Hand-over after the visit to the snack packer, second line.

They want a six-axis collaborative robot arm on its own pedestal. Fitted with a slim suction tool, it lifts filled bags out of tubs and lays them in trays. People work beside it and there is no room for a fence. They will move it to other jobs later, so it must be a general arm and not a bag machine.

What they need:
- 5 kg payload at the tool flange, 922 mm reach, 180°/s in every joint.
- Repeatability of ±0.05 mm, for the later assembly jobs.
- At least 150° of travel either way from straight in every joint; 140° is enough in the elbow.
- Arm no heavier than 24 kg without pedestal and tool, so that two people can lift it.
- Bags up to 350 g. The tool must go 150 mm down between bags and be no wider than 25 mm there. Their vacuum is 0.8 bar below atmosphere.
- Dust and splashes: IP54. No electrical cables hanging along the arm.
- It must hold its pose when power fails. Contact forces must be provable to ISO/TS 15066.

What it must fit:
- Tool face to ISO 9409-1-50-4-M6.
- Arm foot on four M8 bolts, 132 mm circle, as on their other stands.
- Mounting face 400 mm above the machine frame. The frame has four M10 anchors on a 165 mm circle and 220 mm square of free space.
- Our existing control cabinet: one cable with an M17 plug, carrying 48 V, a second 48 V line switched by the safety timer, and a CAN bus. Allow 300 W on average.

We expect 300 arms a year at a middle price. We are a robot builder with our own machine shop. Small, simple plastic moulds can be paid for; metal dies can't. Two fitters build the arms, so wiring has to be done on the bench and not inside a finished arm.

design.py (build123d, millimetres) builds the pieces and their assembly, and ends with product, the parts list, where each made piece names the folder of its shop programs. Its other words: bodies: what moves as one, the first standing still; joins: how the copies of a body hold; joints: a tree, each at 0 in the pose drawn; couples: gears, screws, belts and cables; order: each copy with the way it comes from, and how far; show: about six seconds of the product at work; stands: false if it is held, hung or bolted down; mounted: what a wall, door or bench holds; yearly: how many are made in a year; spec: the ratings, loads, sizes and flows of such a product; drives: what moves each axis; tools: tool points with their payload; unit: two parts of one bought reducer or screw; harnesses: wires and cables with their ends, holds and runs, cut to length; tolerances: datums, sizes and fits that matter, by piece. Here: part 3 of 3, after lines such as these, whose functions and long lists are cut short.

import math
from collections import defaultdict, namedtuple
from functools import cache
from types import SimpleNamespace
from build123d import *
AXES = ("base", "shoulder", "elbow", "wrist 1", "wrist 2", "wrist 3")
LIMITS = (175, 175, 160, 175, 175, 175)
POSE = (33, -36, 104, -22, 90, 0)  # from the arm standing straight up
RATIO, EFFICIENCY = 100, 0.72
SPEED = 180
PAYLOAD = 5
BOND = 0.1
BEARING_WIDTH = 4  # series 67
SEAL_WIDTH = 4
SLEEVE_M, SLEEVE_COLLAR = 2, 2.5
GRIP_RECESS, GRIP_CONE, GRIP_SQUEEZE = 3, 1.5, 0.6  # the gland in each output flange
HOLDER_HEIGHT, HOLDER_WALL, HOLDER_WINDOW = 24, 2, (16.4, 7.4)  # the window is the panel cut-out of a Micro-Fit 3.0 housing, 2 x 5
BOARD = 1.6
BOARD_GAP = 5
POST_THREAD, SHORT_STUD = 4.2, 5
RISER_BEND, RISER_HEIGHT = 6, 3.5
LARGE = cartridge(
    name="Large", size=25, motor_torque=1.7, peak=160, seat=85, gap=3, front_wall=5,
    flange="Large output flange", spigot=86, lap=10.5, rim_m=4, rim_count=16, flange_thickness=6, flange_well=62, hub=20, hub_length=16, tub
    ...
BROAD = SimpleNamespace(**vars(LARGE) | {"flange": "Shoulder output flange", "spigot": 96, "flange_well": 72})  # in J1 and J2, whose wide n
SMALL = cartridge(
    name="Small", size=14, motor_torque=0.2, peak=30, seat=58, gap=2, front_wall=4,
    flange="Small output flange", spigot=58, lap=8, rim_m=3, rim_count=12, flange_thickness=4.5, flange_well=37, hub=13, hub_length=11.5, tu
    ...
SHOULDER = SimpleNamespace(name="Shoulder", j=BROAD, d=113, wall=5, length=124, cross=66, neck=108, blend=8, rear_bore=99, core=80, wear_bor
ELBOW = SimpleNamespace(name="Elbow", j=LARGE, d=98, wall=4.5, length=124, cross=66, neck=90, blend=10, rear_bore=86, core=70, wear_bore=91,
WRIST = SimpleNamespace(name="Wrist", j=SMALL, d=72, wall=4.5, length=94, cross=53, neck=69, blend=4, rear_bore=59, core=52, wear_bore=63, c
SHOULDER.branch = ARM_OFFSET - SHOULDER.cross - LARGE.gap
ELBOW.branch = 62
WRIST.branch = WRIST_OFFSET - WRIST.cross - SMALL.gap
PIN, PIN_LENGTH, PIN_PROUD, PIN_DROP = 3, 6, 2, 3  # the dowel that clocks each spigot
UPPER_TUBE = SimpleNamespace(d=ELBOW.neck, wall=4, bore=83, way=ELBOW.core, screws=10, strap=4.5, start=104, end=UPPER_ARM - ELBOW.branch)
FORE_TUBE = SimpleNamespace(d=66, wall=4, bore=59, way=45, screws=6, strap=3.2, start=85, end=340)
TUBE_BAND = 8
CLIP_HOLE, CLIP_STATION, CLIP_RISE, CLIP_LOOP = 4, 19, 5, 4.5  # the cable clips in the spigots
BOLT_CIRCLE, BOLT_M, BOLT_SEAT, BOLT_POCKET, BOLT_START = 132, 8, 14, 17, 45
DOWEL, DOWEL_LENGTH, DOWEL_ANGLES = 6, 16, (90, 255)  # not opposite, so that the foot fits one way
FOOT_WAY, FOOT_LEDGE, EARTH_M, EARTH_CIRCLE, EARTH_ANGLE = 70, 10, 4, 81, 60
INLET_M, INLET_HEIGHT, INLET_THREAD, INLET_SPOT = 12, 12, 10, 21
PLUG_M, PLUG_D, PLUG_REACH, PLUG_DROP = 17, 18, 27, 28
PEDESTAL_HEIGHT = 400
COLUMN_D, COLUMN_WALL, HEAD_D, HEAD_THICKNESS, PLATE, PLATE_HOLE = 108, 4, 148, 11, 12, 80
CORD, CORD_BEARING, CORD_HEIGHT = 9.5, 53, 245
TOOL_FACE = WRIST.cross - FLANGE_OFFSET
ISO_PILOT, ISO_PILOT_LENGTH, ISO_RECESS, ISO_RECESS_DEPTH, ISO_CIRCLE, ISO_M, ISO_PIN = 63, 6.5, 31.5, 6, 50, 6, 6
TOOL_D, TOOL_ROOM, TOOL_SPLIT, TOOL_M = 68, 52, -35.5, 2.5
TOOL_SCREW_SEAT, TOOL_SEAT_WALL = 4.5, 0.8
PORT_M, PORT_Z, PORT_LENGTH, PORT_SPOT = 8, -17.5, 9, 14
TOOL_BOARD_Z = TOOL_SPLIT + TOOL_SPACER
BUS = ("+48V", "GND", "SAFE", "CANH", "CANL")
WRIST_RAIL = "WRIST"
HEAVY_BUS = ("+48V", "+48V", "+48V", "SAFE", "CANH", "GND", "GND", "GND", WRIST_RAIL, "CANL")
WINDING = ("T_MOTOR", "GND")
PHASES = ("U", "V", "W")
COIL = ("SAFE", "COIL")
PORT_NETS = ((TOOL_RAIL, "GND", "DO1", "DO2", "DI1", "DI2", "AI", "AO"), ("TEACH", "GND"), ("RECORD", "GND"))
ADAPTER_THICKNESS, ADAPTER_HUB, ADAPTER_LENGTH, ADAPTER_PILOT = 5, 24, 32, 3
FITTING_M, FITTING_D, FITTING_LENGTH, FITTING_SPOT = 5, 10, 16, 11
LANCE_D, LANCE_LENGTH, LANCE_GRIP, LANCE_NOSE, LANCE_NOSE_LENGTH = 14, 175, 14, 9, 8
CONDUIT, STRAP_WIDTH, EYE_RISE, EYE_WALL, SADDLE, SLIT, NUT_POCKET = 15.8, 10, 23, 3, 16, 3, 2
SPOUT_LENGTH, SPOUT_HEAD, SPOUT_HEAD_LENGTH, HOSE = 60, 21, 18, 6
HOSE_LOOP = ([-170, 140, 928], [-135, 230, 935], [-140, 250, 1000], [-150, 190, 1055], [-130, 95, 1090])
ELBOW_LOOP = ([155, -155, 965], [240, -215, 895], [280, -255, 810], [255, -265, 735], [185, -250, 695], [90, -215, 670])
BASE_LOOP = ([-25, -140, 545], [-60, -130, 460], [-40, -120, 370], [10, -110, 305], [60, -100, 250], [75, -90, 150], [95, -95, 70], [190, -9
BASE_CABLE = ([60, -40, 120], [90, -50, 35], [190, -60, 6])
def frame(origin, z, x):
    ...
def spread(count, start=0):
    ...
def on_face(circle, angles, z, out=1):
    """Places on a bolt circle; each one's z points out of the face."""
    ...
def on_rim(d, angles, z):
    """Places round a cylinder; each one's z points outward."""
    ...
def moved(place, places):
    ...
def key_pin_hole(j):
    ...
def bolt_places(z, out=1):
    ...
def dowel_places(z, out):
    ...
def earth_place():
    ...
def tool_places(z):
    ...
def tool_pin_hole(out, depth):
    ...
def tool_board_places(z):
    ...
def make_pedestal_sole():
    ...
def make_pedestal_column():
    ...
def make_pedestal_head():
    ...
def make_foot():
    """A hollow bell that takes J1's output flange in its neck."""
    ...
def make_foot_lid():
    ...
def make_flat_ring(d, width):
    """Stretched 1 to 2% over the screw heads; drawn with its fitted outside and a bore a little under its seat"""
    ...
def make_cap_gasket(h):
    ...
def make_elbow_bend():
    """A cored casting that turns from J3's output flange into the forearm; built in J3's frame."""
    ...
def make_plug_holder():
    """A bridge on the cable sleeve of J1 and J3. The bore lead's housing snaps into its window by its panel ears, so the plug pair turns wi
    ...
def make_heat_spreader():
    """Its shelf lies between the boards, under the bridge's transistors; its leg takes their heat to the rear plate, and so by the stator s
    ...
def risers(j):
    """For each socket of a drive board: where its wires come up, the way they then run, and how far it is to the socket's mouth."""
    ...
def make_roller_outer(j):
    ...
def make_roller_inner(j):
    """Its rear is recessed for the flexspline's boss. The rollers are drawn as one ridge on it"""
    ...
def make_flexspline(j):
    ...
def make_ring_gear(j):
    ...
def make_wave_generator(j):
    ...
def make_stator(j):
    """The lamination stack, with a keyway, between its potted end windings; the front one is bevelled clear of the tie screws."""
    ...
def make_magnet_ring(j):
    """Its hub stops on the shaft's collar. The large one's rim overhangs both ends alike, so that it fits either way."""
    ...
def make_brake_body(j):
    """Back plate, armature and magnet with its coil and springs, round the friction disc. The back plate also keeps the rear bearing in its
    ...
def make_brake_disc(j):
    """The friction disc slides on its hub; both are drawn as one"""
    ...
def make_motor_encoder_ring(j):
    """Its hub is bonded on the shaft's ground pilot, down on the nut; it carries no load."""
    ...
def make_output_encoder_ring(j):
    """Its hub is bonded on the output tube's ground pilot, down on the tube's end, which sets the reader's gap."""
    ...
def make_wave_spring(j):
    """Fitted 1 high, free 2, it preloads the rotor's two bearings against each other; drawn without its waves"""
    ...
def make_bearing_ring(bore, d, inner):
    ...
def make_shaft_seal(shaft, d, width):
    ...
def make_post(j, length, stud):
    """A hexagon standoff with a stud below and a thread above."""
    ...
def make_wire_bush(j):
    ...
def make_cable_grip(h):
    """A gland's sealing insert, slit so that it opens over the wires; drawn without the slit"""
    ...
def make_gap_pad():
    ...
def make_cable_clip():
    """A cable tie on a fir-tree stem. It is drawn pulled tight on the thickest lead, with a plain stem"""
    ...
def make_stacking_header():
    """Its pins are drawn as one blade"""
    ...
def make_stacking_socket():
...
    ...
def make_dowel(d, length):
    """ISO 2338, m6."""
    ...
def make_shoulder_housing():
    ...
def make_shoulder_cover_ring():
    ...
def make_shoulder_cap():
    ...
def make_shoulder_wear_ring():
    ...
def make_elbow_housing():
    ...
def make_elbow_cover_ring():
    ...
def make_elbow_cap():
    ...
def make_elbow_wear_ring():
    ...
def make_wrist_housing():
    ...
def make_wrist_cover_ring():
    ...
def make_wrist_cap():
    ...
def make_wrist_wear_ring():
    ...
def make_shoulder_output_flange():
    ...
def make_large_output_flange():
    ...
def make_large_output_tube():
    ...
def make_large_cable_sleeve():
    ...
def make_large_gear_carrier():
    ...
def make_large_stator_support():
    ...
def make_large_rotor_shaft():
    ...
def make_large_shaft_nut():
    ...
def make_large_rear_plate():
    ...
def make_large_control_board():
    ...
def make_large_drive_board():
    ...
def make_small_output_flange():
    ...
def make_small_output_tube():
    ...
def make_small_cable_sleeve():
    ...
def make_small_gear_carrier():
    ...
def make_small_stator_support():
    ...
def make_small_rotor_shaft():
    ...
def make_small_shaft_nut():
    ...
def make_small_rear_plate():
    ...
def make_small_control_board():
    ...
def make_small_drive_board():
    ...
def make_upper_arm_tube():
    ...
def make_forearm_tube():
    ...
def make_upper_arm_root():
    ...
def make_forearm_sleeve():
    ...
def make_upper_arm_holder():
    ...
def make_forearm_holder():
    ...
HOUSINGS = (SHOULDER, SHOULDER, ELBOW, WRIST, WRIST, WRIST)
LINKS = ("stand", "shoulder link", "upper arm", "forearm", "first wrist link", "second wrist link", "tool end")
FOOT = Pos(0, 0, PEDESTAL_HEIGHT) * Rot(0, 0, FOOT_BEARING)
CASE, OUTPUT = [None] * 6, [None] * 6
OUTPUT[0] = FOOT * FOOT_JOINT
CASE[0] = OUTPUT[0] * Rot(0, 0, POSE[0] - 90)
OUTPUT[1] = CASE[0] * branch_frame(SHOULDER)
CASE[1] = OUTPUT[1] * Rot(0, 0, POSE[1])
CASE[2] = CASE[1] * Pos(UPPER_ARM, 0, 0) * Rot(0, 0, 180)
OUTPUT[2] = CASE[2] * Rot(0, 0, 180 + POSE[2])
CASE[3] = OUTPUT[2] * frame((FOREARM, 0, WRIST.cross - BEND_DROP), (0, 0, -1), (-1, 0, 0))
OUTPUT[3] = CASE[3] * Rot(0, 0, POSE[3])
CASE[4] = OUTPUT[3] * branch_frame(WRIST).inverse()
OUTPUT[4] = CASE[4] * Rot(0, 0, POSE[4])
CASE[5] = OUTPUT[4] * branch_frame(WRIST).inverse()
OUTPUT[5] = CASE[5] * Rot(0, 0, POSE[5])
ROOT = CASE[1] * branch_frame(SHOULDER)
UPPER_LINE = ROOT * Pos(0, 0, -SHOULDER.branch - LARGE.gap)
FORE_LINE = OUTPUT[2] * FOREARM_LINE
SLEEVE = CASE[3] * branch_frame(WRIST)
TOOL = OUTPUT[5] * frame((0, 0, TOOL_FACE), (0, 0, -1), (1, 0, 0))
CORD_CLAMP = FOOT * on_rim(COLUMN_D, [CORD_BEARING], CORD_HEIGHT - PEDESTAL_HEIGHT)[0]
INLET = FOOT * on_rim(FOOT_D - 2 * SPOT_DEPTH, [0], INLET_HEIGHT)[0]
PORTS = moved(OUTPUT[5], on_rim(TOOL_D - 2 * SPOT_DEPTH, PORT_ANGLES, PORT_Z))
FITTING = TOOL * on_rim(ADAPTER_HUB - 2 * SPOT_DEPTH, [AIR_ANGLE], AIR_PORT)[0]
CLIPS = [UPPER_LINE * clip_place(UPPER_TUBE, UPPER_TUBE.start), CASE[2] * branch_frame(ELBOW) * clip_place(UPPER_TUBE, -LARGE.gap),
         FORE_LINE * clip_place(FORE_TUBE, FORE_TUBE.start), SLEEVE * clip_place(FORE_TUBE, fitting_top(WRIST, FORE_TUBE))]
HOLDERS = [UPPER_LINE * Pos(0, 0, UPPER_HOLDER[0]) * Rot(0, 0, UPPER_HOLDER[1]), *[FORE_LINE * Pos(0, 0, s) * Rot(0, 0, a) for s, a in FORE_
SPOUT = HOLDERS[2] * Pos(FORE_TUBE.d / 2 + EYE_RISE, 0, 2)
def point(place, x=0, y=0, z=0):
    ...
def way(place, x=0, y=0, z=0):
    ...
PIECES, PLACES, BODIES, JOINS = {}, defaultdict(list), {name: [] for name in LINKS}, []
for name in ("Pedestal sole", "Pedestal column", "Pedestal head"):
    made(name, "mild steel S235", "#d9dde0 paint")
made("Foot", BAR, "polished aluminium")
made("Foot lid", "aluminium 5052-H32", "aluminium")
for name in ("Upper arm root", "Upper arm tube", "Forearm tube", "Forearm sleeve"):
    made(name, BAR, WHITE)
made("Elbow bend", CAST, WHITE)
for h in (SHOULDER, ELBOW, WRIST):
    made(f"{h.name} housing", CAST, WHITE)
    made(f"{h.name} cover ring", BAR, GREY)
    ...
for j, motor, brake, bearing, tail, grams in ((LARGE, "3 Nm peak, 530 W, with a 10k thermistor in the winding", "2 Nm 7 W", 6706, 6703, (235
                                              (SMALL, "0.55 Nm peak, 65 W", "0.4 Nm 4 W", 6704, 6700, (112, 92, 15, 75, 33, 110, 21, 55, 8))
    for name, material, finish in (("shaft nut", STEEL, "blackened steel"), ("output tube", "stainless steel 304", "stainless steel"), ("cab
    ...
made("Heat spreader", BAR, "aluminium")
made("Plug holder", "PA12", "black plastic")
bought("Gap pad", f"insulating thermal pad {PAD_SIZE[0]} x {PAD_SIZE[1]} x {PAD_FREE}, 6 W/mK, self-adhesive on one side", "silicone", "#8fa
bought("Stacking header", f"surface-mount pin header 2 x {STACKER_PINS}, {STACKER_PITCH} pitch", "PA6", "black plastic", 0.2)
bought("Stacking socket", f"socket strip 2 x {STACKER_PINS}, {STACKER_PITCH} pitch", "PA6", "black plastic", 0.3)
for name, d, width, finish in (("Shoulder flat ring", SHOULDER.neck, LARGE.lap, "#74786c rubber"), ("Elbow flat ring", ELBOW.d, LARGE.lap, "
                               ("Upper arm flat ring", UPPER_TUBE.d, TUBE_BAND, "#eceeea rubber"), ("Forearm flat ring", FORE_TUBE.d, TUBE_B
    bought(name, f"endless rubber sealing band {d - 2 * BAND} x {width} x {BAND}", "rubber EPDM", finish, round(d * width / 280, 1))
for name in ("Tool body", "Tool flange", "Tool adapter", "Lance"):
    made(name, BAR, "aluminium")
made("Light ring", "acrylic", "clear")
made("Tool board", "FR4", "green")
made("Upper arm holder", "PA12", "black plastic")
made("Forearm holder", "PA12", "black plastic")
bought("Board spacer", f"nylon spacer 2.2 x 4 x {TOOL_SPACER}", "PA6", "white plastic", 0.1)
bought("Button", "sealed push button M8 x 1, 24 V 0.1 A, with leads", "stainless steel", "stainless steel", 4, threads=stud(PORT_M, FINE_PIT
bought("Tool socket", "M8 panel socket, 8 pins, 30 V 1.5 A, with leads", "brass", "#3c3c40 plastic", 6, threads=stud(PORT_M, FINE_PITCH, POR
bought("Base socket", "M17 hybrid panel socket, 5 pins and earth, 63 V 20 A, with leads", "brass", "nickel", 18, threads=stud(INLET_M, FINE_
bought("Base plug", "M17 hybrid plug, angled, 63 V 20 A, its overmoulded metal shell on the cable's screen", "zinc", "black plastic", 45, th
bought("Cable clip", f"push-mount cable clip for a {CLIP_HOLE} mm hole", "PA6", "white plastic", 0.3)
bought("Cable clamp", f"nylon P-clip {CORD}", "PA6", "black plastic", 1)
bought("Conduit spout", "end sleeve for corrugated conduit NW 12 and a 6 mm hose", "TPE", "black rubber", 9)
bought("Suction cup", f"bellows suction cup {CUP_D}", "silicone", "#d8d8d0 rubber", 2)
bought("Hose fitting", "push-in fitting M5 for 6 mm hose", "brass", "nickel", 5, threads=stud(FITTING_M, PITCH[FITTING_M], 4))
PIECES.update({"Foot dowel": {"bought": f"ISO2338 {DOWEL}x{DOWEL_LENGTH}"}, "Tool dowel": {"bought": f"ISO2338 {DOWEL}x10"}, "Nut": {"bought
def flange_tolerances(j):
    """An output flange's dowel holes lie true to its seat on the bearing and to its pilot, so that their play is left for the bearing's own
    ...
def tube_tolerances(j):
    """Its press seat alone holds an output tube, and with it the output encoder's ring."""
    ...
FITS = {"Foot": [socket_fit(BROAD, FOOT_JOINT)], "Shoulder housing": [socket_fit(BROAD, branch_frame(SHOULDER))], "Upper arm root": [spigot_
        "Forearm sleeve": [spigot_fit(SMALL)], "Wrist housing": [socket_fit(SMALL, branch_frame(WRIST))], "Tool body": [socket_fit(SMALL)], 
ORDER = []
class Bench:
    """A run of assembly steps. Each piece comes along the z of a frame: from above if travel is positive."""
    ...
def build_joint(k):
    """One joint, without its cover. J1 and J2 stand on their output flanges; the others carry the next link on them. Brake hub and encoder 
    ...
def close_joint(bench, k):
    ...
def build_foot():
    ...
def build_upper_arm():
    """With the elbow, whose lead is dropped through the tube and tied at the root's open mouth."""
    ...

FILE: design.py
def build_forearm():
    bench, body, tube = Bench("forearm tube"), LINKS[3], FORE_TUBE
    bend = bench.put("Elbow bend", OUTPUT[2], body)
    bench.put("Cable clip", CLIPS[2], body, 10, bend)
    arm = bench.put("Forearm tube", FORE_LINE * Pos(0, 0, tube.start), body, 40, bend, "glue")
    bench.tube_screws(tube, tube.start, FORE_LINE, body, bend)
    for place in HOLDERS[1:]:
        bench.put("Forearm holder", place, body, 170, arm, "clamp")
    end = Bench("forearm end")
    sleeve = end.put("Forearm sleeve", SLEEVE, body, 0, arm, "glue")
    end.pin(key_pin_hole(SMALL), SLEEVE, body, sleeve)
    end.put("Cable clip", CLIPS[3], body, 10, sleeve)
    bench.take(end, SLEEVE, -30)
    bench.tube_screws(tube, tube.end - TUBE_BAND, FORE_LINE, body, sleeve)
    return bench


def build_tool_body():
    """An open ring, out of which the leads of socket and buttons hang to have their plugs fitted."""
    bench, out, body = Bench("tool body"), OUTPUT[5], LINKS[6]
    shell = bench.put("Tool body", out, body)
    bench.pin(tool_pin_hole(-1, PIN_LENGTH - PIN_PROUD), out, body, shell)
    bench.put("Light ring", out * Pos(0, 0, TOOL_SPLIT), body, -15, shell, "glue")  # clear silicone, which also seals the light holes
    bench.put("Tool socket", PORTS[0], body, 20)
    bench.many("Button", PORTS[1:], body, 20)
    return bench


def build_tool_face():
    """It closes the tool body like a lid; its board is plugged while it is held off."""
    bench, out, body = Bench("tool face"), OUTPUT[5], LINKS[6]
    bench.put("Tool flange", out, body)
    bench.many("Board spacer", moved(out, tool_board_places(TOOL_SPLIT)), body, 10)
    bench.put("Tool board", out * Pos(0, 0, TOOL_BOARD_Z), body, 20)
    bench.screws("Cap", 2, 10, out, tool_board_places(TOOL_BOARD_Z + BOARD), body)
    return bench


def build_suction_tool():
    bench, body, floor = Bench("suction tool"), LINKS[6], ADAPTER_LENGTH - LANCE_GRIP
    adapter = bench.put("Tool adapter", TOOL, body)
    lance = bench.put("Lance", TOOL * Pos(0, 0, floor), body, 25, adapter, "glue")
    bench.screws("Set", 4, 5, TOOL, on_rim(ADAPTER_HUB - BOND, [180], ADAPTER_LENGTH - LANCE_GRIP / 2), body)
    bench.put("Suction cup", TOOL * Pos(0, 0, floor + LANCE_LENGTH - LANCE_NOSE_LENGTH), body, 20, lance)
    bench.put("Hose fitting", FITTING, body, 30)
    bench.put("Tool dowel", TOOL * Pos(ISO_CIRCLE / 2, 0, -5), body, -15, adapter)
    return bench


def build_arm(arm):
    """Upward from the foot. Each joint and arm comes wired from its bench; as it is offered up, the lead's tail is drawn through the neighbour's branch and plugged under its open cover."""
    arm.take(J[1].bench, OUTPUT[1], 30)
    arm.rim_screws(BROAD, SHOULDER.neck, 12, OUTPUT[1], LINKS[1])
    arm.take(build_upper_arm(), ROOT, 30)
    arm.rim_screws(BROAD, SHOULDER.neck, 12, ROOT, LINKS[2])
    arm.take(build_forearm(), OUTPUT[2], -45)
    arm.rim_screws(LARGE, ELBOW.d, 12, OUTPUT[2], LINKS[3])
    arm.take(J[3].bench, SLEEVE, -30)
    arm.rim_screws(SMALL, WRIST.neck, 10, SLEEVE, LINKS[3])
    for k, bench in ((3, J[4].bench), (4, J[5].bench), (5, build_tool_body())):
        arm.take(bench, OUTPUT[k], -30)
        arm.rim_screws(SMALL, WRIST.neck, 10, OUTPUT[k], LINKS[k + 1])
    arm.take(build_tool_face(), OUTPUT[5], -45)
    arm.screws("Cap", TOOL_M, 12, OUTPUT[5], tool_places(TOOL_FACE + TOOL_SCREW_SEAT), LINKS[6])
    for piece, j, place, body in (("Shoulder", LARGE, OUTPUT[1], 1), ("Shoulder", LARGE, ROOT, 2), ("Elbow", LARGE, OUTPUT[2], 3), ("Wrist", SMALL, SLEEVE, 3), *[("Wrist", SMALL, OUTPUT[k], k + 1) for k in (3, 4, 5)]):
        arm.band(f"{piece} flat ring", place, -j.gap - j.lap, LINKS[body])
    for piece, tube, line, body in (("Upper arm", UPPER_TUBE, UPPER_LINE, 2), ("Forearm", FORE_TUBE, FORE_LINE, 3)):
        for z in (tube.start, tube.end - TUBE_BAND):
            arm.band(f"{piece} flat ring", line, z, LINKS[body])
    for k in range(6):
        close_joint(arm, k)


def install():
    site, body = Bench(), LINKS[0]
    sole = site.put("Pedestal sole", FOOT * Pos(0, 0, -PEDESTAL_HEIGHT), body)
    column = site.put("Pedestal column", FOOT * Pos(0, 0, PLATE - PEDESTAL_HEIGHT), body, 30, sole, "weld")
    head = site.put("Pedestal head", FOOT * Pos(0, 0, -HEAD_THICKNESS), body, 30, column, "weld")
    for place in moved(FOOT, dowel_places(-DOWEL_LENGTH / 2, 1)):
        site.put("Foot dowel", place, body, 20, head)
    site.take(build_foot(), FOOT, 40)
    for place in bolt_places(BOLT_SEAT):
        site.screws("Cap", BOLT_M, 25, FOOT, [place], body)
        site.steps[-1] = {"put": site.steps[-1]["put"], "path": [[0, 0, 27], [150 * v for v in way(FOOT * place, x=1)]]}
    build_arm(site)
    site.put("Base plug", INLET, body, 20)
    site.put("Cable clamp", CORD_CLAMP, body, 60)
    site.screws("Button", 4, 8, CORD_CLAMP, [Pos(0, 0, 3)], body)
    site.take(build_suction_tool(), TOOL, 20)
    site.screws("Cap", ISO_M, 12, TOOL, on_face(ISO_CIRCLE, spread(4, 45), ADAPTER_THICKNESS), LINKS[6])
    site.put("Conduit spout", SPOUT, LINKS[3], 20, "Forearm holder-2", "clamp")
    for place, tube, link in zip(HOLDERS, (UPPER_TUBE, FORE_TUBE, FORE_TUBE), (2, 3, 3)):
        site.screws("Cap", 4, 20, place, [holder_screw_place(tube)], LINKS[link])
        site.put("Nut", place * holder_nut_place(tube), LINKS[link], 10)
    ORDER.extend(site.steps)


J = [build_joint(k) for k in range(6)]
install()
for name in ("Countersunk screw M4x12", "Cap screw M4x20"):
    PIECES[name]["finish"] = "zinc steel"

# Rails, all PELV from the control box; no mains enters the arm:
#   +48V feeds the bridges: 6 A in the mean and 24 A for a second, behind two contactors in series and a slow 15 A fuse in the box. As far as the elbow each pole has three
#     AWG20 PTFE wires (8 A each) on three 5 A contacts. The box's resistor takes what braking feeds back. Each bridge has a fast fuse of its own: 20 A, in the wrist 4 A.
#   WRIST carries it on from the elbow's drive board, behind that board's slow 5 A fuse, on one such wire and contacts of 5 and 6 A.
#   SAFE, 48 V and 0.9 A on AWG26 (3 A), behind the box's 2 A fuse and two safety relay contacts in series, alone feeds the brake coils.
#   Each joint's 12 V converter, and by that its gate driver, processor, encoders and bus (1.2 W), is fed through diodes from both SAFE and the bridge's rail, and has a
#     capacitor of its own that lasts 80 ms (wrist: 38 ms). Two diodes in series keep what the motors feed back off SAFE.
#   Behind a 1.5 A fuse, the tool board makes 24 V, 1.5 A for the tool socket and the light ring, and 3.3 V; it ends the CAN bus with 120 ohms.
#   TOOL takes that 24 V to the socket, behind a very fast 2 A fuse of its own.
# Stop button (category 1): the drives ramp down; the box's safety timer opens SAFE at standstill, after 0.4 s at the latest, and +48V 0.1 s later, when the brakes hold.
# Loss of supply: each processor sees SAFE fall, drops its brake and shorts its winding until that has closed.
# Motors: the three-phase bridge of the joint's own drive board, by J3 (MR30, 15 A, for 12.9 A at the peak; in the wrist XH, 3 A, for 2.8 A); its shunts limit the current.
#   Thermistors at each bridge and, by J6, in each large winding lower that limit from 85 C and 110 C.
# Brakes: the same board's low-side switch, by J4. A diode and a 40 V clamp let the coil go in 19 ms (wrist: 10 ms), whichever switch opens.
#   With SAFE alone fed, from the box or a battery, the service button on that board, under the cover, frees the joint.
# Encoders: two readers under each control board, with no cable. Buttons: J3 and J4 of the tool board.
# Earth: the base cable's earth core goes to a screw in the foot, and its screen to the plug's shell; bare seats and the preloaded bearings carry it on to the links.
# The bus runs from board to board, with a latched, keyed plug at each end. In each hollow shaft it is held by the control board's bush and by the output flange's gland,
#   and twists only between these, where the wires lie loose. Its two plug pairs sit in holders on the flanges of J1 and J3.
#   CANH and CANL are a twisted pair, and are drawn as single wires

def lead_end(on, place, pitch):
    return {"on": on, "by": "lead", "at": point(place), "out": way(place, z=1), "row": way(place, y=1), "pitch": pitch}


def riser(k, ref):
    """The points that lead wires up through a drive board and over to one of its sockets."""
    j = HOUSINGS[k].j
    foot, run, _ = risers(j)[ref]
    over = foot + run * RISER_BEND
    return [point(CASE[k], foot.X, foot.Y, j.drive - 2), point(CASE[k], over.X, over.Y, j.drive + BOARD + RISER_HEIGHT)]


def board_plug(k, ref, **more):
    run = risers(HOUSINGS[k].j)[ref][1]
    return {"board": J[k].board, "ref": ref, "out": way(CASE[k], -run.X, -run.Y), **more}


HOLDS = {"clamp": {"by": "Cable clamp-1", "at": point(CORD_CLAMP * CORD_EYE), "along": [0, 0, 1]},
         "conduit end": {"by": "Conduit spout-1", "at": point(SPOUT, z=SPOUT_LENGTH - 4), "along": way(SPOUT, z=1)}}
for n, (piece, tube) in enumerate((("Upper arm holder-1", UPPER_TUBE), ("Forearm holder-1", FORE_TUBE), ("Forearm holder-2", FORE_TUBE))):
    HOLDS[f"holder {n + 1}"] = {"by": piece, "at": point(HOLDERS[n], tube.d / 2 + EYE_RISE), "along": way(HOLDERS[n], z=1)}
for n, (place, number, closed) in enumerate(zip(CLIPS, (2, 1, 3, 4), ("@J3", None, None, "@forearm end")), 1):
    HOLDS[f"clip {n}"] = {"by": f"Cable clip-{number}", "at": point(place, z=CLIP_RISE), "along": way(place, x=1), **({"after": closed} if closed else {})}
for k, h in enumerate(HOUSINGS):
    HOLDS[f"bush {k + 1}"] = {"by": J[k].bush, "at": point(CASE[k], z=h.j.control + BOARD / 2), "along": way(CASE[k], z=1)}
    HOLDS[f"grip {k + 1}"] = {"by": J[k].grip, "at": point(CASE[k], z=h.j.flange_face + (GRIP_RECESS - GRIP_CONE) / 2), "along": way(CASE[k], z=1), "after": J[k].grip}


def harness(name, after, first, last, route, lengths, wires=(), cover=None, **more):
    """From end to end, with a free length for each run between holds. The cover lies on all runs but those at a bush."""
    runs, via, free = [], ["a"], iter(lengths)
    for stop in [*route, "b"]:
        via.append(stop)
        if isinstance(stop, str):
            runs.append({"via": [via[0], next(free), *via[1:]], **({"cover": cover} if cover and "bush" not in via[0] + stop else {})})
            via = [stop]
    return {"name": name, "after": after, "ends": {"a": first, "b": last}, "holds": {stop: HOLDS[stop] for stop in route if isinstance(stop, str)},
            "runs": runs, "wires": [[net, f"a.{n}", f"b.{n}", size, amps] for n, (net, size, amps) in enumerate(wires, 1)], **more}

# For each wire of a lead: its net, and its pins at the first end and at the second
HEAVY = [(net, n, n) for n, net in enumerate(HEAVY_BUS, 1) if net != WRIST_RAIL]
LIGHT = [(net, n, n) for n, net in enumerate(BUS, 1)]
ELBOW_PINS = [HEAVY_BUS.index(net) + 1 for net in (WRIST_RAIL, *BUS[1:])]
WIRES = dict(zip(BUS, ((20, "red", 5), (20, "black", 5), (26, "orange", 0.9), (26, "yellow", 0.05), (26, "green", 0.05))))


def bus(name, after, pins, first, route, last, lengths, cover=None):
    wires = [[net, f"a.{a}", f"b.{b}", f"AWG{gauge} PTFE flex {colour}", amps] for net, a, b in pins for gauge, colour, amps in [WIRES[net.split(">")[-1]]]]
    return harness(name, after, first, last, route, lengths, cover=cover) | {"wires": wires}


def pair_half(k, out, mates, **more):
    """Of the plug pair in the holder on a joint's flange; the half whose wires leave toward the joint sits in the window."""
    place = OUTPUT[k] * Pos(0, 0, LARGE.flange_face - SLEEVE_COLLAR - HOLDER_HEIGHT - 2)
    return {"by": "Micro-Fit 2x5", "on": J[k].holder, "at": point(place), "out": way(place, z=out), "row": way(place, x=1), "mates": mates, **more}


def through_bore(k):
    """From the drive board's J2 through bush, output tube and gland. The far contacts are threaded bare, and then get their housing."""
    return [riser(k, "J2")[1], f"bush {k + 1}", f"grip {k + 1}"]


def from_branch(k):
    """Past the motor and up the boards' notches to the drive board's J1."""
    j = HOUSINGS[k].j
    return [point(CASE[k], j.riser + 1, 0, j.shaft_top), *riser(k, "J1")]


def bore_lead(k, pins, route, last, tail, cover=None):
    lengths = (15, 86, tail) if HOUSINGS[k] is WRIST else (21, 117, tail)
    return bus(f"J{k + 1} bore lead", J[k].board, pins, board_plug(k, "J2", keyed="length"), [*through_bore(k), *route], last | {"fitted_in_place": True}, lengths, cover)


def joint_leads(k):
    j, c, large = HOUSINGS[k].j, J[k], HOUSINGS[k] is not WRIST
    gauge, amps, pitch, lengths = (16, 9.8, 3, (46, 30, 42)) if large else (22, 1.3, 2, (42, 30))
    motor = lead_end(c.stator, CASE[k] * Pos(-j.lead_radius, 0, j.stator_top), pitch)
    brake = lead_end(c.brake, CASE[k] * on_rim(j.brake, [180 + math.degrees(math.atan2(j.coil_lead, j.riser))], j.plate_top + j.brake_length - 4)[0], 1.25)
    phases = [(net, f"AWG{gauge} silicone {colour}", amps) for net, colour in zip(PHASES, ("brown", "black", "grey"))]
    coil = [(net, f"AWG28 silicone {colour}", 0.15) for net, colour in zip(COIL, ("red", "blue"))]
    leads = [harness(f"J{k + 1} motor leads", c.stator, motor, board_plug(k, "J3", after=c.board), riser(k, "J3"), lengths[:1], phases),
             harness(f"J{k + 1} brake leads", c.board, brake, board_plug(k, "J4"), riser(k, "J4")[:1], lengths[1:], coil)]
    if large:
        sensor = lead_end(c.stator, CASE[k] * Pos(risers(j)["J6"][0]) * Pos(0, 0, j.stator_top), 1)
        leads.append(harness(f"J{k + 1} thermistor leads", c.stator, sensor, board_plug(k, "J6", after=c.board), riser(k, "J6")[:1], lengths[2:], [(net, "AWG30 PTFE white", 0.01) for net in WINDING]))
    return leads


def port_leads(k, name, on, length):
    colours = ("brown", "blue", "white", "green", "yellow", "grey", "pink", "red")
    first = lead_end(on, PORTS[k] * frame((0, 0, -PORT_LENGTH), (0, 0, -1), (1, 0, 0)), 1)
    return harness(name, on, first, {"board": "Tool board-1", "ref": f"J{k + 2}", "fitted_in_place": k == 0, "keyed": "label"}, [], [length],
                   [(net, f"AWG{26 if amps > 1 else 28} silicone {colour}", amps) for net, colour, amps in zip(PORT_NETS[k], colours, (0.01, 0.01) if k else (1.5, 1.5, 0.6, 0.6, 0.01, 0.01, 0.01, 0.01))])


SOCKET_BACK = INLET * frame((0, 0, -INLET_THREAD), (0, 0, -1), (1, 0, 0))
SOCKET_LEADS = lead_end("Base socket-1", SOCKET_BACK, 1.6) | {"pins": {str(n): point(SOCKET_BACK, -1.6 * (n > 5), 1.6 * ((n - 1) % 5 - 2)) for _, n, _ in HEAVY}}
CORES = (("brown 2.5 mm2", 15), ("blue 2.5 mm2", 15), ("orange 0.34 mm2", 0.9), ("yellow 0.34 mm2", 0.05), ("green 0.34 mm2", 0.05), ("green-yellow 2.5 mm2", 0))
HARNESSES = [
    harness("Base cable", "Cable clamp-1", {"on": "Base socket-1", "drawn": "Base plug-1", "by": "M17 6", "amps": 20, "at": point(INLET, -PLUG_DROP, 0, PLUG_REACH), "out": [0, 0, -1]},
            {"by": "open", "at": BASE_CABLE[-1], "out": [-1, 0, 0]}, ["clamp", *BASE_CABLE[:-1]], (163, 315),
            cables=[{"kind": "3x2.5 + 3x0.34 screened hybrid cable", "d": CORD, "from": "a", "to": "b", "cores": [[net, str(n), str(n), *core] for n, (net, core) in enumerate(zip((*BUS, "PE"), CORES), 1)]}]),
    bus("Base lead", "Base socket-1", HEAVY, SOCKET_LEADS, [point(FOOT, 20, 0, 16)], pair_half(0, -1, "J1 bore lead.b", after="Countersunk screw M4x12-16", fitted_in_place=True), [85], "braid"),
    harness("Earth lead", "Button screw M4x8-1", lead_end("Base socket-1", SOCKET_BACK * Pos(3.2, 0), 1.6),
            {"on": "Button screw M4x8-1", "by": f"ring M{EARTH_M}", "at": point(FOOT * earth_place()), "out": way(FOOT * earth_place(), x=-1), "row": [0, 0, -1]}, [], [90], [("PE", "AWG16 PTFE flex green-yellow", 0)]),
    bore_lead(0, HEAVY, [], pair_half(0, 1, "Base lead.b", after=J[0].holder), 20),
    bore_lead(1, HEAVY, [point(CASE[0], 52, 0, 78), *from_branch(0)], board_plug(0, "J1", keyed="length", after="@J2"), 78, "braid"),
    bus("Upper arm lead", J[2].board, HEAVY, board_plug(2, "J1", keyed="length"), [*from_branch(2)[::-1], "clip 2", "clip 1", *from_branch(1)],
        board_plug(1, "J1", keyed="length", after="@upper arm tube"), (78, 225, 118), "braid"),
    bore_lead(2, zip((f"{WRIST_RAIL}>{BUS[0]}", *BUS[1:]), ELBOW_PINS, ELBOW_PINS), [], pair_half(2, 1, "Forearm lead.a", after=J[2].holder), 20),
    bus("Forearm lead", "Cable clip-3", [(net, a, b) for (net, _, b), a in zip(LIGHT, ELBOW_PINS)], pair_half(2, -1, "J3 bore lead.b"),
        [*[point(OUTPUT[2], *p) for p in ((4, -4, -62), (22, -12, -70), (42, 0, -80), (62, 12, -76))], "clip 3", "clip 4", *from_branch(3)], board_plug(3, "J1", keyed="length", after="@J4"), (145, 222, 78), "braid"),
    *[bore_lead(k, LIGHT, from_branch(k + 1), board_plug(k + 1, "J1", keyed="length", after=f"@J{k + 2}"), 58, "braid") for k in (3, 4)],
    bore_lead(5, LIGHT, [point(OUTPUT[5], *p) for p in ((8, 3, -12), (8, 17, -15), (-6, 20, -15), (-13, 5, -12))], {"board": "Tool board-1", "ref": "J1"}, 80),
    *[leads for k in range(6) for leads in joint_leads(k)],
    port_leads(0, "Tool socket leads", "Tool socket-1", 60),
    port_leads(1, "Teach button leads", "Button-1", 62),
    port_leads(2, "Record button leads", "Button-2", 62),
    {"name": "Vacuum hose", "ends": {"tool": {"on": "Hose fitting-1", "by": "fitting", "at": point(FITTING, z=FITTING_LENGTH), "out": way(FITTING, z=1)}, "pump": {"by": "open", "at": BASE_LOOP[-1], "out": [1, 0, 0.15]}},
     "holds": {name: HOLDS[name] for name in ("conduit end", "holder 1", "holder 2", "holder 3")},
     "runs": [["tool", 675, *HOSE_LOOP, "conduit end", SPOUT_LENGTH - 2, "holder 3"], {"via": ["holder 3", 124, "holder 2", 775, *ELBOW_LOOP, "holder 1", 1130, *BASE_LOOP[:-1], "pump"], "cover": "conduit 12"}],
     "cables": [{"kind": "white PU hose 6x4", "d": HOSE, "from": "tool", "to": "pump"}]},
]

if __name__ == "__main__":
    def copies(piece, shape):
        return [place * shape for place in PLACES[piece]]

    assembly = Compound(children=[
        *copies("Pedestal sole", make_pedestal_sole()),  # Pedestal sole
        *copies("Pedestal column", make_pedestal_column()),  # Pedestal column
        *copies("Pedestal head", make_pedestal_head()),  # Pedestal head
        *copies("Foot", make_foot()),  # Foot
        *copies("Foot lid", make_foot_lid()),  # Foot lid
        *copies("Upper arm root", make_upper_arm_root()),  # Upper arm root
        *copies("Upper arm tube", make_upper_arm_tube()),  # Upper arm tube
        *copies("Elbow bend", make_elbow_bend()),  # Elbow bend
        *copies("Forearm tube", make_forearm_tube()),  # Forearm tube
        *copies("Forearm sleeve", make_forearm_sleeve()),  # Forearm sleeve
        *copies("Shoulder housing", make_shoulder_housing()),  # Shoulder housing
        *copies("Shoulder cover ring", make_shoulder_cover_ring()),  # Shoulder cover ring
        *copies("Shoulder cap", make_shoulder_cap()),  # Shoulder cap
        *copies("Shoulder wear ring", make_shoulder_wear_ring()),  # Shoulder wear ring
        *copies("Shoulder cap gasket", make_cap_gasket(SHOULDER)),  # Shoulder cap gasket
        *copies("Shoulder cable grip", make_cable_grip(SHOULDER)),  # Shoulder cable grip
        *copies("Elbow housing", make_elbow_housing()),  # Elbow housing
        *copies("Elbow cover ring", make_elbow_cover_ring()),  # Elbow cover ring
        *copies("Elbow cap", make_elbow_cap()),  # Elbow cap
        *copies("Elbow wear ring", make_elbow_wear_ring()),  # Elbow wear ring
        *copies("Elbow cap gasket", make_cap_gasket(ELBOW)),  # Elbow cap gasket
        *copies("Elbow cable grip", make_cable_grip(ELBOW)),  # Elbow cable grip
        *copies("Wrist housing", make_wrist_housing()),  # Wrist housing
        *copies("Wrist cover ring", make_wrist_cover_ring()),  # Wrist cover ring
        *copies("Wrist cap", make_wrist_cap()),  # Wrist cap
        *copies("Wrist wear ring", make_wrist_wear_ring()),  # Wrist wear ring
        *copies("Wrist cap gasket", make_cap_gasket(WRIST)),  # Wrist cap gasket
        *copies("Wrist cable grip", make_cable_grip(WRIST)),  # Wrist cable grip
        *copies("Shoulder output flange", make_shoulder_output_flange()),  # Shoulder output flange
        *copies("Large output flange", make_large_output_flange()),  # Large output flange
        *copies("Large output tube", make_large_output_tube()),  # Large output tube
        *copies("Large cable sleeve", make_large_cable_sleeve()),  # Large cable sleeve
        *copies("Large gear carrier", make_large_gear_carrier()),  # Large gear carrier
        *copies("Large stator support", make_large_stator_support()),  # Large stator support
        *copies("Large rotor shaft", make_large_rotor_shaft()),  # Large rotor shaft
        *copies("Large shaft nut", make_large_shaft_nut()),  # Large shaft nut
        *copies("Large rear plate", make_large_rear_plate()),  # Large rear plate
        *copies("Large control board", make_large_control_board()),  # Large control board
        *copies("Large drive board", make_large_drive_board()),  # Large drive board
        *copies("Large roller outer ring", make_roller_outer(LARGE)),  # Large roller outer ring
        *copies("Large roller inner ring", make_roller_inner(LARGE)),  # Large roller inner ring
        *copies("Large flexspline", make_flexspline(LARGE)),  # Large flexspline
        *copies("Large ring gear", make_ring_gear(LARGE)),  # Large ring gear
        *copies("Large wave generator", make_wave_generator(LARGE)),  # Large wave generator
        *copies("Large stator", make_stator(LARGE)),  # Large stator
        *copies("Large rotor", make_magnet_ring(LARGE)),  # Large rotor
        *copies("Large brake body", make_brake_body(LARGE)),  # Large brake body
        *copies("Large brake disc", make_brake_disc(LARGE)),  # Large brake disc
        *copies("Large rotor bearing inner ring", make_bearing_ring(LARGE.journal, LARGE.bearing, inner=True)),  # Large rotor bearing inner ring
        *copies("Large rotor bearing outer ring", make_bearing_ring(LARGE.journal, LARGE.bearing, inner=False)),  # Large rotor bearing outer ring
        *copies("Large tail bearing inner ring", make_bearing_ring(LARGE.tube, LARGE.tail, inner=True)),  # Large tail bearing inner ring
        *copies("Large tail bearing outer ring", make_bearing_ring(LARGE.tube, LARGE.tail, inner=False)),  # Large tail bearing outer ring
        *copies("Large output seal", make_shaft_seal(LARGE.race, LARGE.lip_seal, LARGE.front_wall)),  # Large output seal
        *copies("Large input seal", make_shaft_seal(LARGE.journal, LARGE.bearing, SEAL_WIDTH)),  # Large input seal
        *copies("Large motor encoder ring", make_motor_encoder_ring(LARGE)),  # Large motor encoder ring
        *copies("Large output encoder ring", make_output_encoder_ring(LARGE)),  # Large output encoder ring
        *copies("Large wave spring", make_wave_spring(LARGE)),  # Large wave spring
        *copies("Large long post", make_post(LARGE, LARGE.post_length, LARGE.post_stud)),  # Large long post
        *copies("Large short post", make_post(LARGE, BOARD_GAP, SHORT_STUD)),  # Large short post
        *copies("Large wire bush", make_wire_bush(LARGE)),  # Large wire bush
        *copies("Small output flange", make_small_output_flange()),  # Small output flange
        *copies("Small output tube", make_small_output_tube()),  # Small output tube
        *copies("Small cable sleeve", make_small_cable_sleeve()),  # Small cable sleeve
        *copies("Small gear carrier", make_small_gear_carrier()),  # Small gear carrier
        *copies("Small stator support", make_small_stator_support()),  # Small stator support
        *copies("Small rotor shaft", make_small_rotor_shaft()),  # Small rotor shaft
        *copies("Small shaft nut", make_small_shaft_nut()),  # Small shaft nut
        *copies("Small rear plate", make_small_rear_plate()),  # Small rear plate
        *copies("Small control board", make_small_control_board()),  # Small control board
        *copies("Small drive board", make_small_drive_board()),  # Small drive board
        *copies("Small roller outer ring", make_roller_outer(SMALL)),  # Small roller outer ring
        *copies("Small roller inner ring", make_roller_inner(SMALL)),  # Small roller inner ring
        *copies("Small flexspline", make_flexspline(SMALL)),  # Small flexspline
        *copies("Small ring gear", make_ring_gear(SMALL)),  # Small ring gear
        *copies("Small wave generator", make_wave_generator(SMALL)),  # Small wave generator
        *copies("Small stator", make_stator(SMALL)),  # Small stator
        *copies("Small rotor", make_magnet_ring(SMALL)),  # Small rotor
        *copies("Small brake body", make_brake_body(SMALL)),  # Small brake body
        *copies("Small brake disc", make_brake_disc(SMALL)),  # Small brake disc
        *copies("Small rotor bearing inner ring", make_bearing_ring(SMALL.journal, SMALL.bearing, inner=True)),  # Small rotor bearing inner ring
        *copies("Small rotor bearing outer ring", make_bearing_ring(SMALL.journal, SMALL.bearing, inner=False)),  # Small rotor bearing outer ring
        *copies("Small tail bearing inner ring", make_bearing_ring(SMALL.tube, SMALL.tail, inner=True)),  # Small tail bearing inner ring
        *copies("Small tail bearing outer ring", make_bearing_ring(SMALL.tube, SMALL.tail, inner=False)),  # Small tail bearing outer ring
        *copies("Small output seal", make_shaft_seal(SMALL.race, SMALL.lip_seal, SMALL.front_wall)),  # Small output seal
        *copies("Small input seal", make_shaft_seal(SMALL.journal, SMALL.bearing, SEAL_WIDTH)),  # Small input seal
        *copies("Small motor encoder ring", make_motor_encoder_ring(SMALL)),  # Small motor encoder ring
        *copies("Small output encoder ring", make_output_encoder_ring(SMALL)),  # Small output encoder ring
        *copies("Small wave spring", make_wave_spring(SMALL)),  # Small wave spring
        *copies("Small long post", make_post(SMALL, SMALL.post_length, SMALL.post_stud)),  # Small long post
        *copies("Small short post", make_post(SMALL, BOARD_GAP, SHORT_STUD)),  # Small short post
        *copies("Small wire bush", make_wire_bush(SMALL)),  # Small wire bush
        *copies("Heat spreader", make_heat_spreader()),  # Heat spreader
        *copies("Gap pad", make_gap_pad()),  # Gap pad
        *copies("Plug holder", make_plug_holder()),  # Plug holder
        *copies("Stacking header", make_stacking_header()),  # Stacking header
        *copies("Stacking socket", make_stacking_socket()),  # Stacking socket
        *copies("Shoulder flat ring", make_flat_ring(SHOULDER.neck, LARGE.lap)),  # Shoulder flat ring
        *copies("Elbow flat ring", make_flat_ring(ELBOW.d, LARGE.lap)),  # Elbow flat ring
        *copies("Wrist flat ring", make_flat_ring(WRIST.neck, SMALL.lap)),  # Wrist flat ring
        *copies("Upper arm flat ring", make_flat_ring(UPPER_TUBE.d, TUBE_BAND)),  # Upper arm flat ring
        *copies("Forearm flat ring", make_flat_ring(FORE_TUBE.d, TUBE_BAND)),  # Forearm flat ring
        *copies("Tool body", make_tool_body()),  # Tool body
        *copies("Tool flange", make_tool_flange()),  # Tool flange
        *copies("Tool adapter", make_tool_adapter()),  # Tool adapter
        *copies("Lance", make_lance()),  # Lance
        *copies("Light ring", make_light_ring()),  # Light ring
        *copies("Tool board", make_tool_board()),  # Tool board
        *copies("Upper arm holder", make_upper_arm_holder()),  # Upper arm holder
        *copies("Forearm holder", make_forearm_holder()),  # Forearm holder
        *copies("Board spacer", make_board_spacer()),  # Board spacer
        *copies("Button", make_button()),  # Button
        *copies("Tool socket", make_socket(PORT_M, PORT_LENGTH, PORT_M, 5)),  # Tool socket
        *copies("Base socket", make_socket(INLET_M, INLET_THREAD, PLUG_M, 10)),  # Base socket
        *copies("Base plug", make_base_plug()),  # Base plug
        *copies("Cable clip", make_cable_clip()),  # Cable clip
        *copies("Cable clamp", make_cable_clamp()),  # Cable clamp
        *copies("Conduit spout", make_conduit_spout()),  # Conduit spout
        *copies("Suction cup", make_suction_cup()),  # Suction cup
        *copies("Hose fitting", make_hose_fitting()),  # Hose fitting
        *copies("Foot dowel", make_dowel(DOWEL, DOWEL_LENGTH)),  # Foot dowel
        *copies("Tool dowel", make_dowel(ISO_PIN, 10)),  # Tool dowel
        *copies("Dowel 5x50", make_dowel(5, 50)),  # Dowel 5x50
        *copies("Dowel 4x35", make_dowel(4, 35)),  # Dowel 4x35
        *copies("Dowel 4x12", make_dowel(4, 12)),  # Dowel 4x12
        *copies("Dowel 3x8", make_dowel(3, 8)),  # Dowel 3x8
        *copies("Dowel 3x6", make_dowel(3, 6)),  # Dowel 3x6
        *copies("Nut", make_nut()),  # Nut
        *copies("Set screw M3x5", make_screw("Set", 3, 5)),  # Set screw M3x5
        *copies("Cap screw M3x12", make_screw("Cap", 3, 12)),  # Cap screw M3x12
        *copies("Cap screw M2.5x8", make_screw("Cap", 2.5, 8)),  # Cap screw M2.5x8
        *copies("Cap screw M6x10", make_screw("Cap", 6, 10)),  # Cap screw M6x10
        *copies("Cap screw M4x45", make_screw("Cap", 4, 45)),  # Cap screw M4x45
        *copies("Cap screw M2x6", make_screw("Cap", 2, 6)),  # Cap screw M2x6
        *copies("Button screw M4x12", make_screw("Button", 4, 12)),  # Button screw M4x12
        *copies("Cap screw M4x12", make_screw("Cap", 4, 12)),  # Cap screw M4x12
        *copies("Cap screw M2.5x5", make_screw("Cap", 2.5, 5)),  # Cap screw M2.5x5
        *copies("Cap screw M2x8", make_screw("Cap", 2, 8)),  # Cap screw M2x8
        *copies("Cap screw M4x8", make_screw("Cap", 4, 8)),  # Cap screw M4x8
        *copies("Cap screw M3x35", make_screw("Cap", 3, 35)),  # Cap screw M3x35
        *copies("Cap screw M2x10", make_screw("Cap", 2, 10)),  # Cap screw M2x10
        *copies("Button screw M3x10", make_screw("Button", 3, 10)),  # Button screw M3x10
        *copies("Cap screw M3x8", make_screw("Cap", 3, 8)),  # Cap screw M3x8
        *copies("Cap screw M2x5", make_screw("Cap", 2, 5)),  # Cap screw M2x5
        *copies("Cap screw M2.5x20", make_screw("Cap", 2.5, 20)),  # Cap screw M2.5x20
        *copies("Countersunk screw M3x8", make_screw("Countersunk", 3, 8)),  # Countersunk screw M3x8
        *copies("Cap screw M8x25", make_screw("Cap", 8, 25)),  # Cap screw M8x25
        *copies("Countersunk screw M4x12", make_screw("Countersunk", 4, 12)),  # Countersunk screw M4x12
        *copies("Countersunk screw M3x10", make_screw("Countersunk", 3, 10)),  # Countersunk screw M3x10
        *copies("Cap screw M2.5x12", make_screw("Cap", 2.5, 12)),  # Cap screw M2.5x12
        *copies("Button screw M4x8", make_screw("Button", 4, 8)),  # Button screw M4x8
        *copies("Set screw M4x5", make_screw("Set", 4, 5)),  # Set screw M4x5
        *copies("Cap screw M6x12", make_screw("Cap", 6, 12)),  # Cap screw M6x12
        *copies("Cap screw M4x20", make_screw("Cap", 4, 20)),  # Cap screw M4x20
    ])

product = {
    "name": "Six-axis collaborative arm, 5 kg",
    "yearly": 300,
    "pieces": PIECES,
    "bodies": BODIES,
    "joins": JOINS,
    "tolerances": {**{h.j.flange: flange_tolerances(h.j) for h in (SHOULDER, ELBOW, WRIST)}, **{f"{j.name} output tube": tube_tolerances(j) for j in (LARGE, SMALL)},
                   **{piece: {"features": fits} for piece, fits in FITS.items()}},
    # The ranges are the controller's, which also keeps the tool and the links out of each other and off the pedestal.
    "joints": [*[{"name": AXES[k], "type": "hinge", "on": LINKS[k], "moves": LINKS[k + 1], "at": point(CASE[k], z=HOUSINGS[k].j.cup_foot - 3), "axis": way(CASE[k], z=1),
                  "range": [-LIMITS[k] - POSE[k], LIMITS[k] - POSE[k]]} for k in range(6)],
               *[{"name": c.rotor_body, "type": "hinge", "on": c.body, "moves": c.rotor_body, "at": point(CASE[k], z=HOUSINGS[k].j.bearing_foot + BEARING_WIDTH / 2), "axis": way(CASE[k], z=1)} for k, c in enumerate(J)]],
    "couples": [{"follows": c.rotor_body, "drive": AXES[k], "ratio": RATIO if k < 2 else -RATIO, "between": [c.wave, c.flexspline], "unit": True} for k, c in enumerate(J)],
    # Rated: the motor's, through the gear, and within the gear's limit for the mean torque, 140 and 14 Nm; at full speed a large joint then takes 12 A, 60% of its fuse (78% at the peak).
    # A large motor's 1.7 Nm ask 16 kPa of its air gap, 54.6 across and 23 long, which a shut joint bears for long.
    # Peak: the drive's current limit, under what motor and gear bear.
    "drives": [{"joint": AXES[k], "by": [c.stator, c.rotor], "rated": HOUSINGS[k].j.rated, "peak": HOUSINGS[k].j.peak, "speed": SPEED, "brake": True} for k, c in enumerate(J)],
    # The payload is the flange's; the suction cup that is fitted lifts bags of up to 0.4 kg.
    "tools": [{"on": "Tool flange-1", "at": point(TOOL), "payload_kg": PAYLOAD}],
    "harnesses": HARNESSES,
    "order": ORDER,
    "show": [{"move": {"shoulder": 32, "elbow": 14, "wrist 1": 46}, "seconds": 1},
             {"move": {"shoulder": 10, "elbow": -8, "wrist 1": 2}, "seconds": 0.8},
             {"move": {"base": 135, "shoulder": 40, "elbow": -20, "wrist 1": 20, "wrist 2": -30, "wrist 3": -90}, "seconds": 1.5},
             {"move": {"shoulder": 66, "elbow": -14, "wrist 1": 52, "wrist 2": 0, "wrist 3": 90}, "seconds": 1.2},
             {"move": {"shoulder": 40, "elbow": -20, "wrist 1": 20}, "seconds": 0.6},
             {"move": {name: 0 for name in AXES}, "seconds": 1.4}],
    "stands": False,
    "mounted": ["Pedestal sole-1"],
    # 21 kg of arm; the pedestal, tool and conduit are estimated at 8 kg. The watts are the mean of a work cycle.
    # The air is drawn at 0.8 bar below the atmosphere, not above it
    "spec": {"grams": 29000, "volts": 48, "watts": 300, "ip": 54,
             "flows": [{"of": "air", "bar": 0.8, "in": point(TOOL, z=ADAPTER_LENGTH - LANCE_GRIP + LANCE_LENGTH - 2), "out": point(FITTING, z=FITTING_LENGTH - 2), "bore": 2}],
             "mates": [["Tool flange-1", f"PCD {ISO_CIRCLE}"], ["Foot-1", f"PCD {BOLT_CIRCLE}"]]},
}
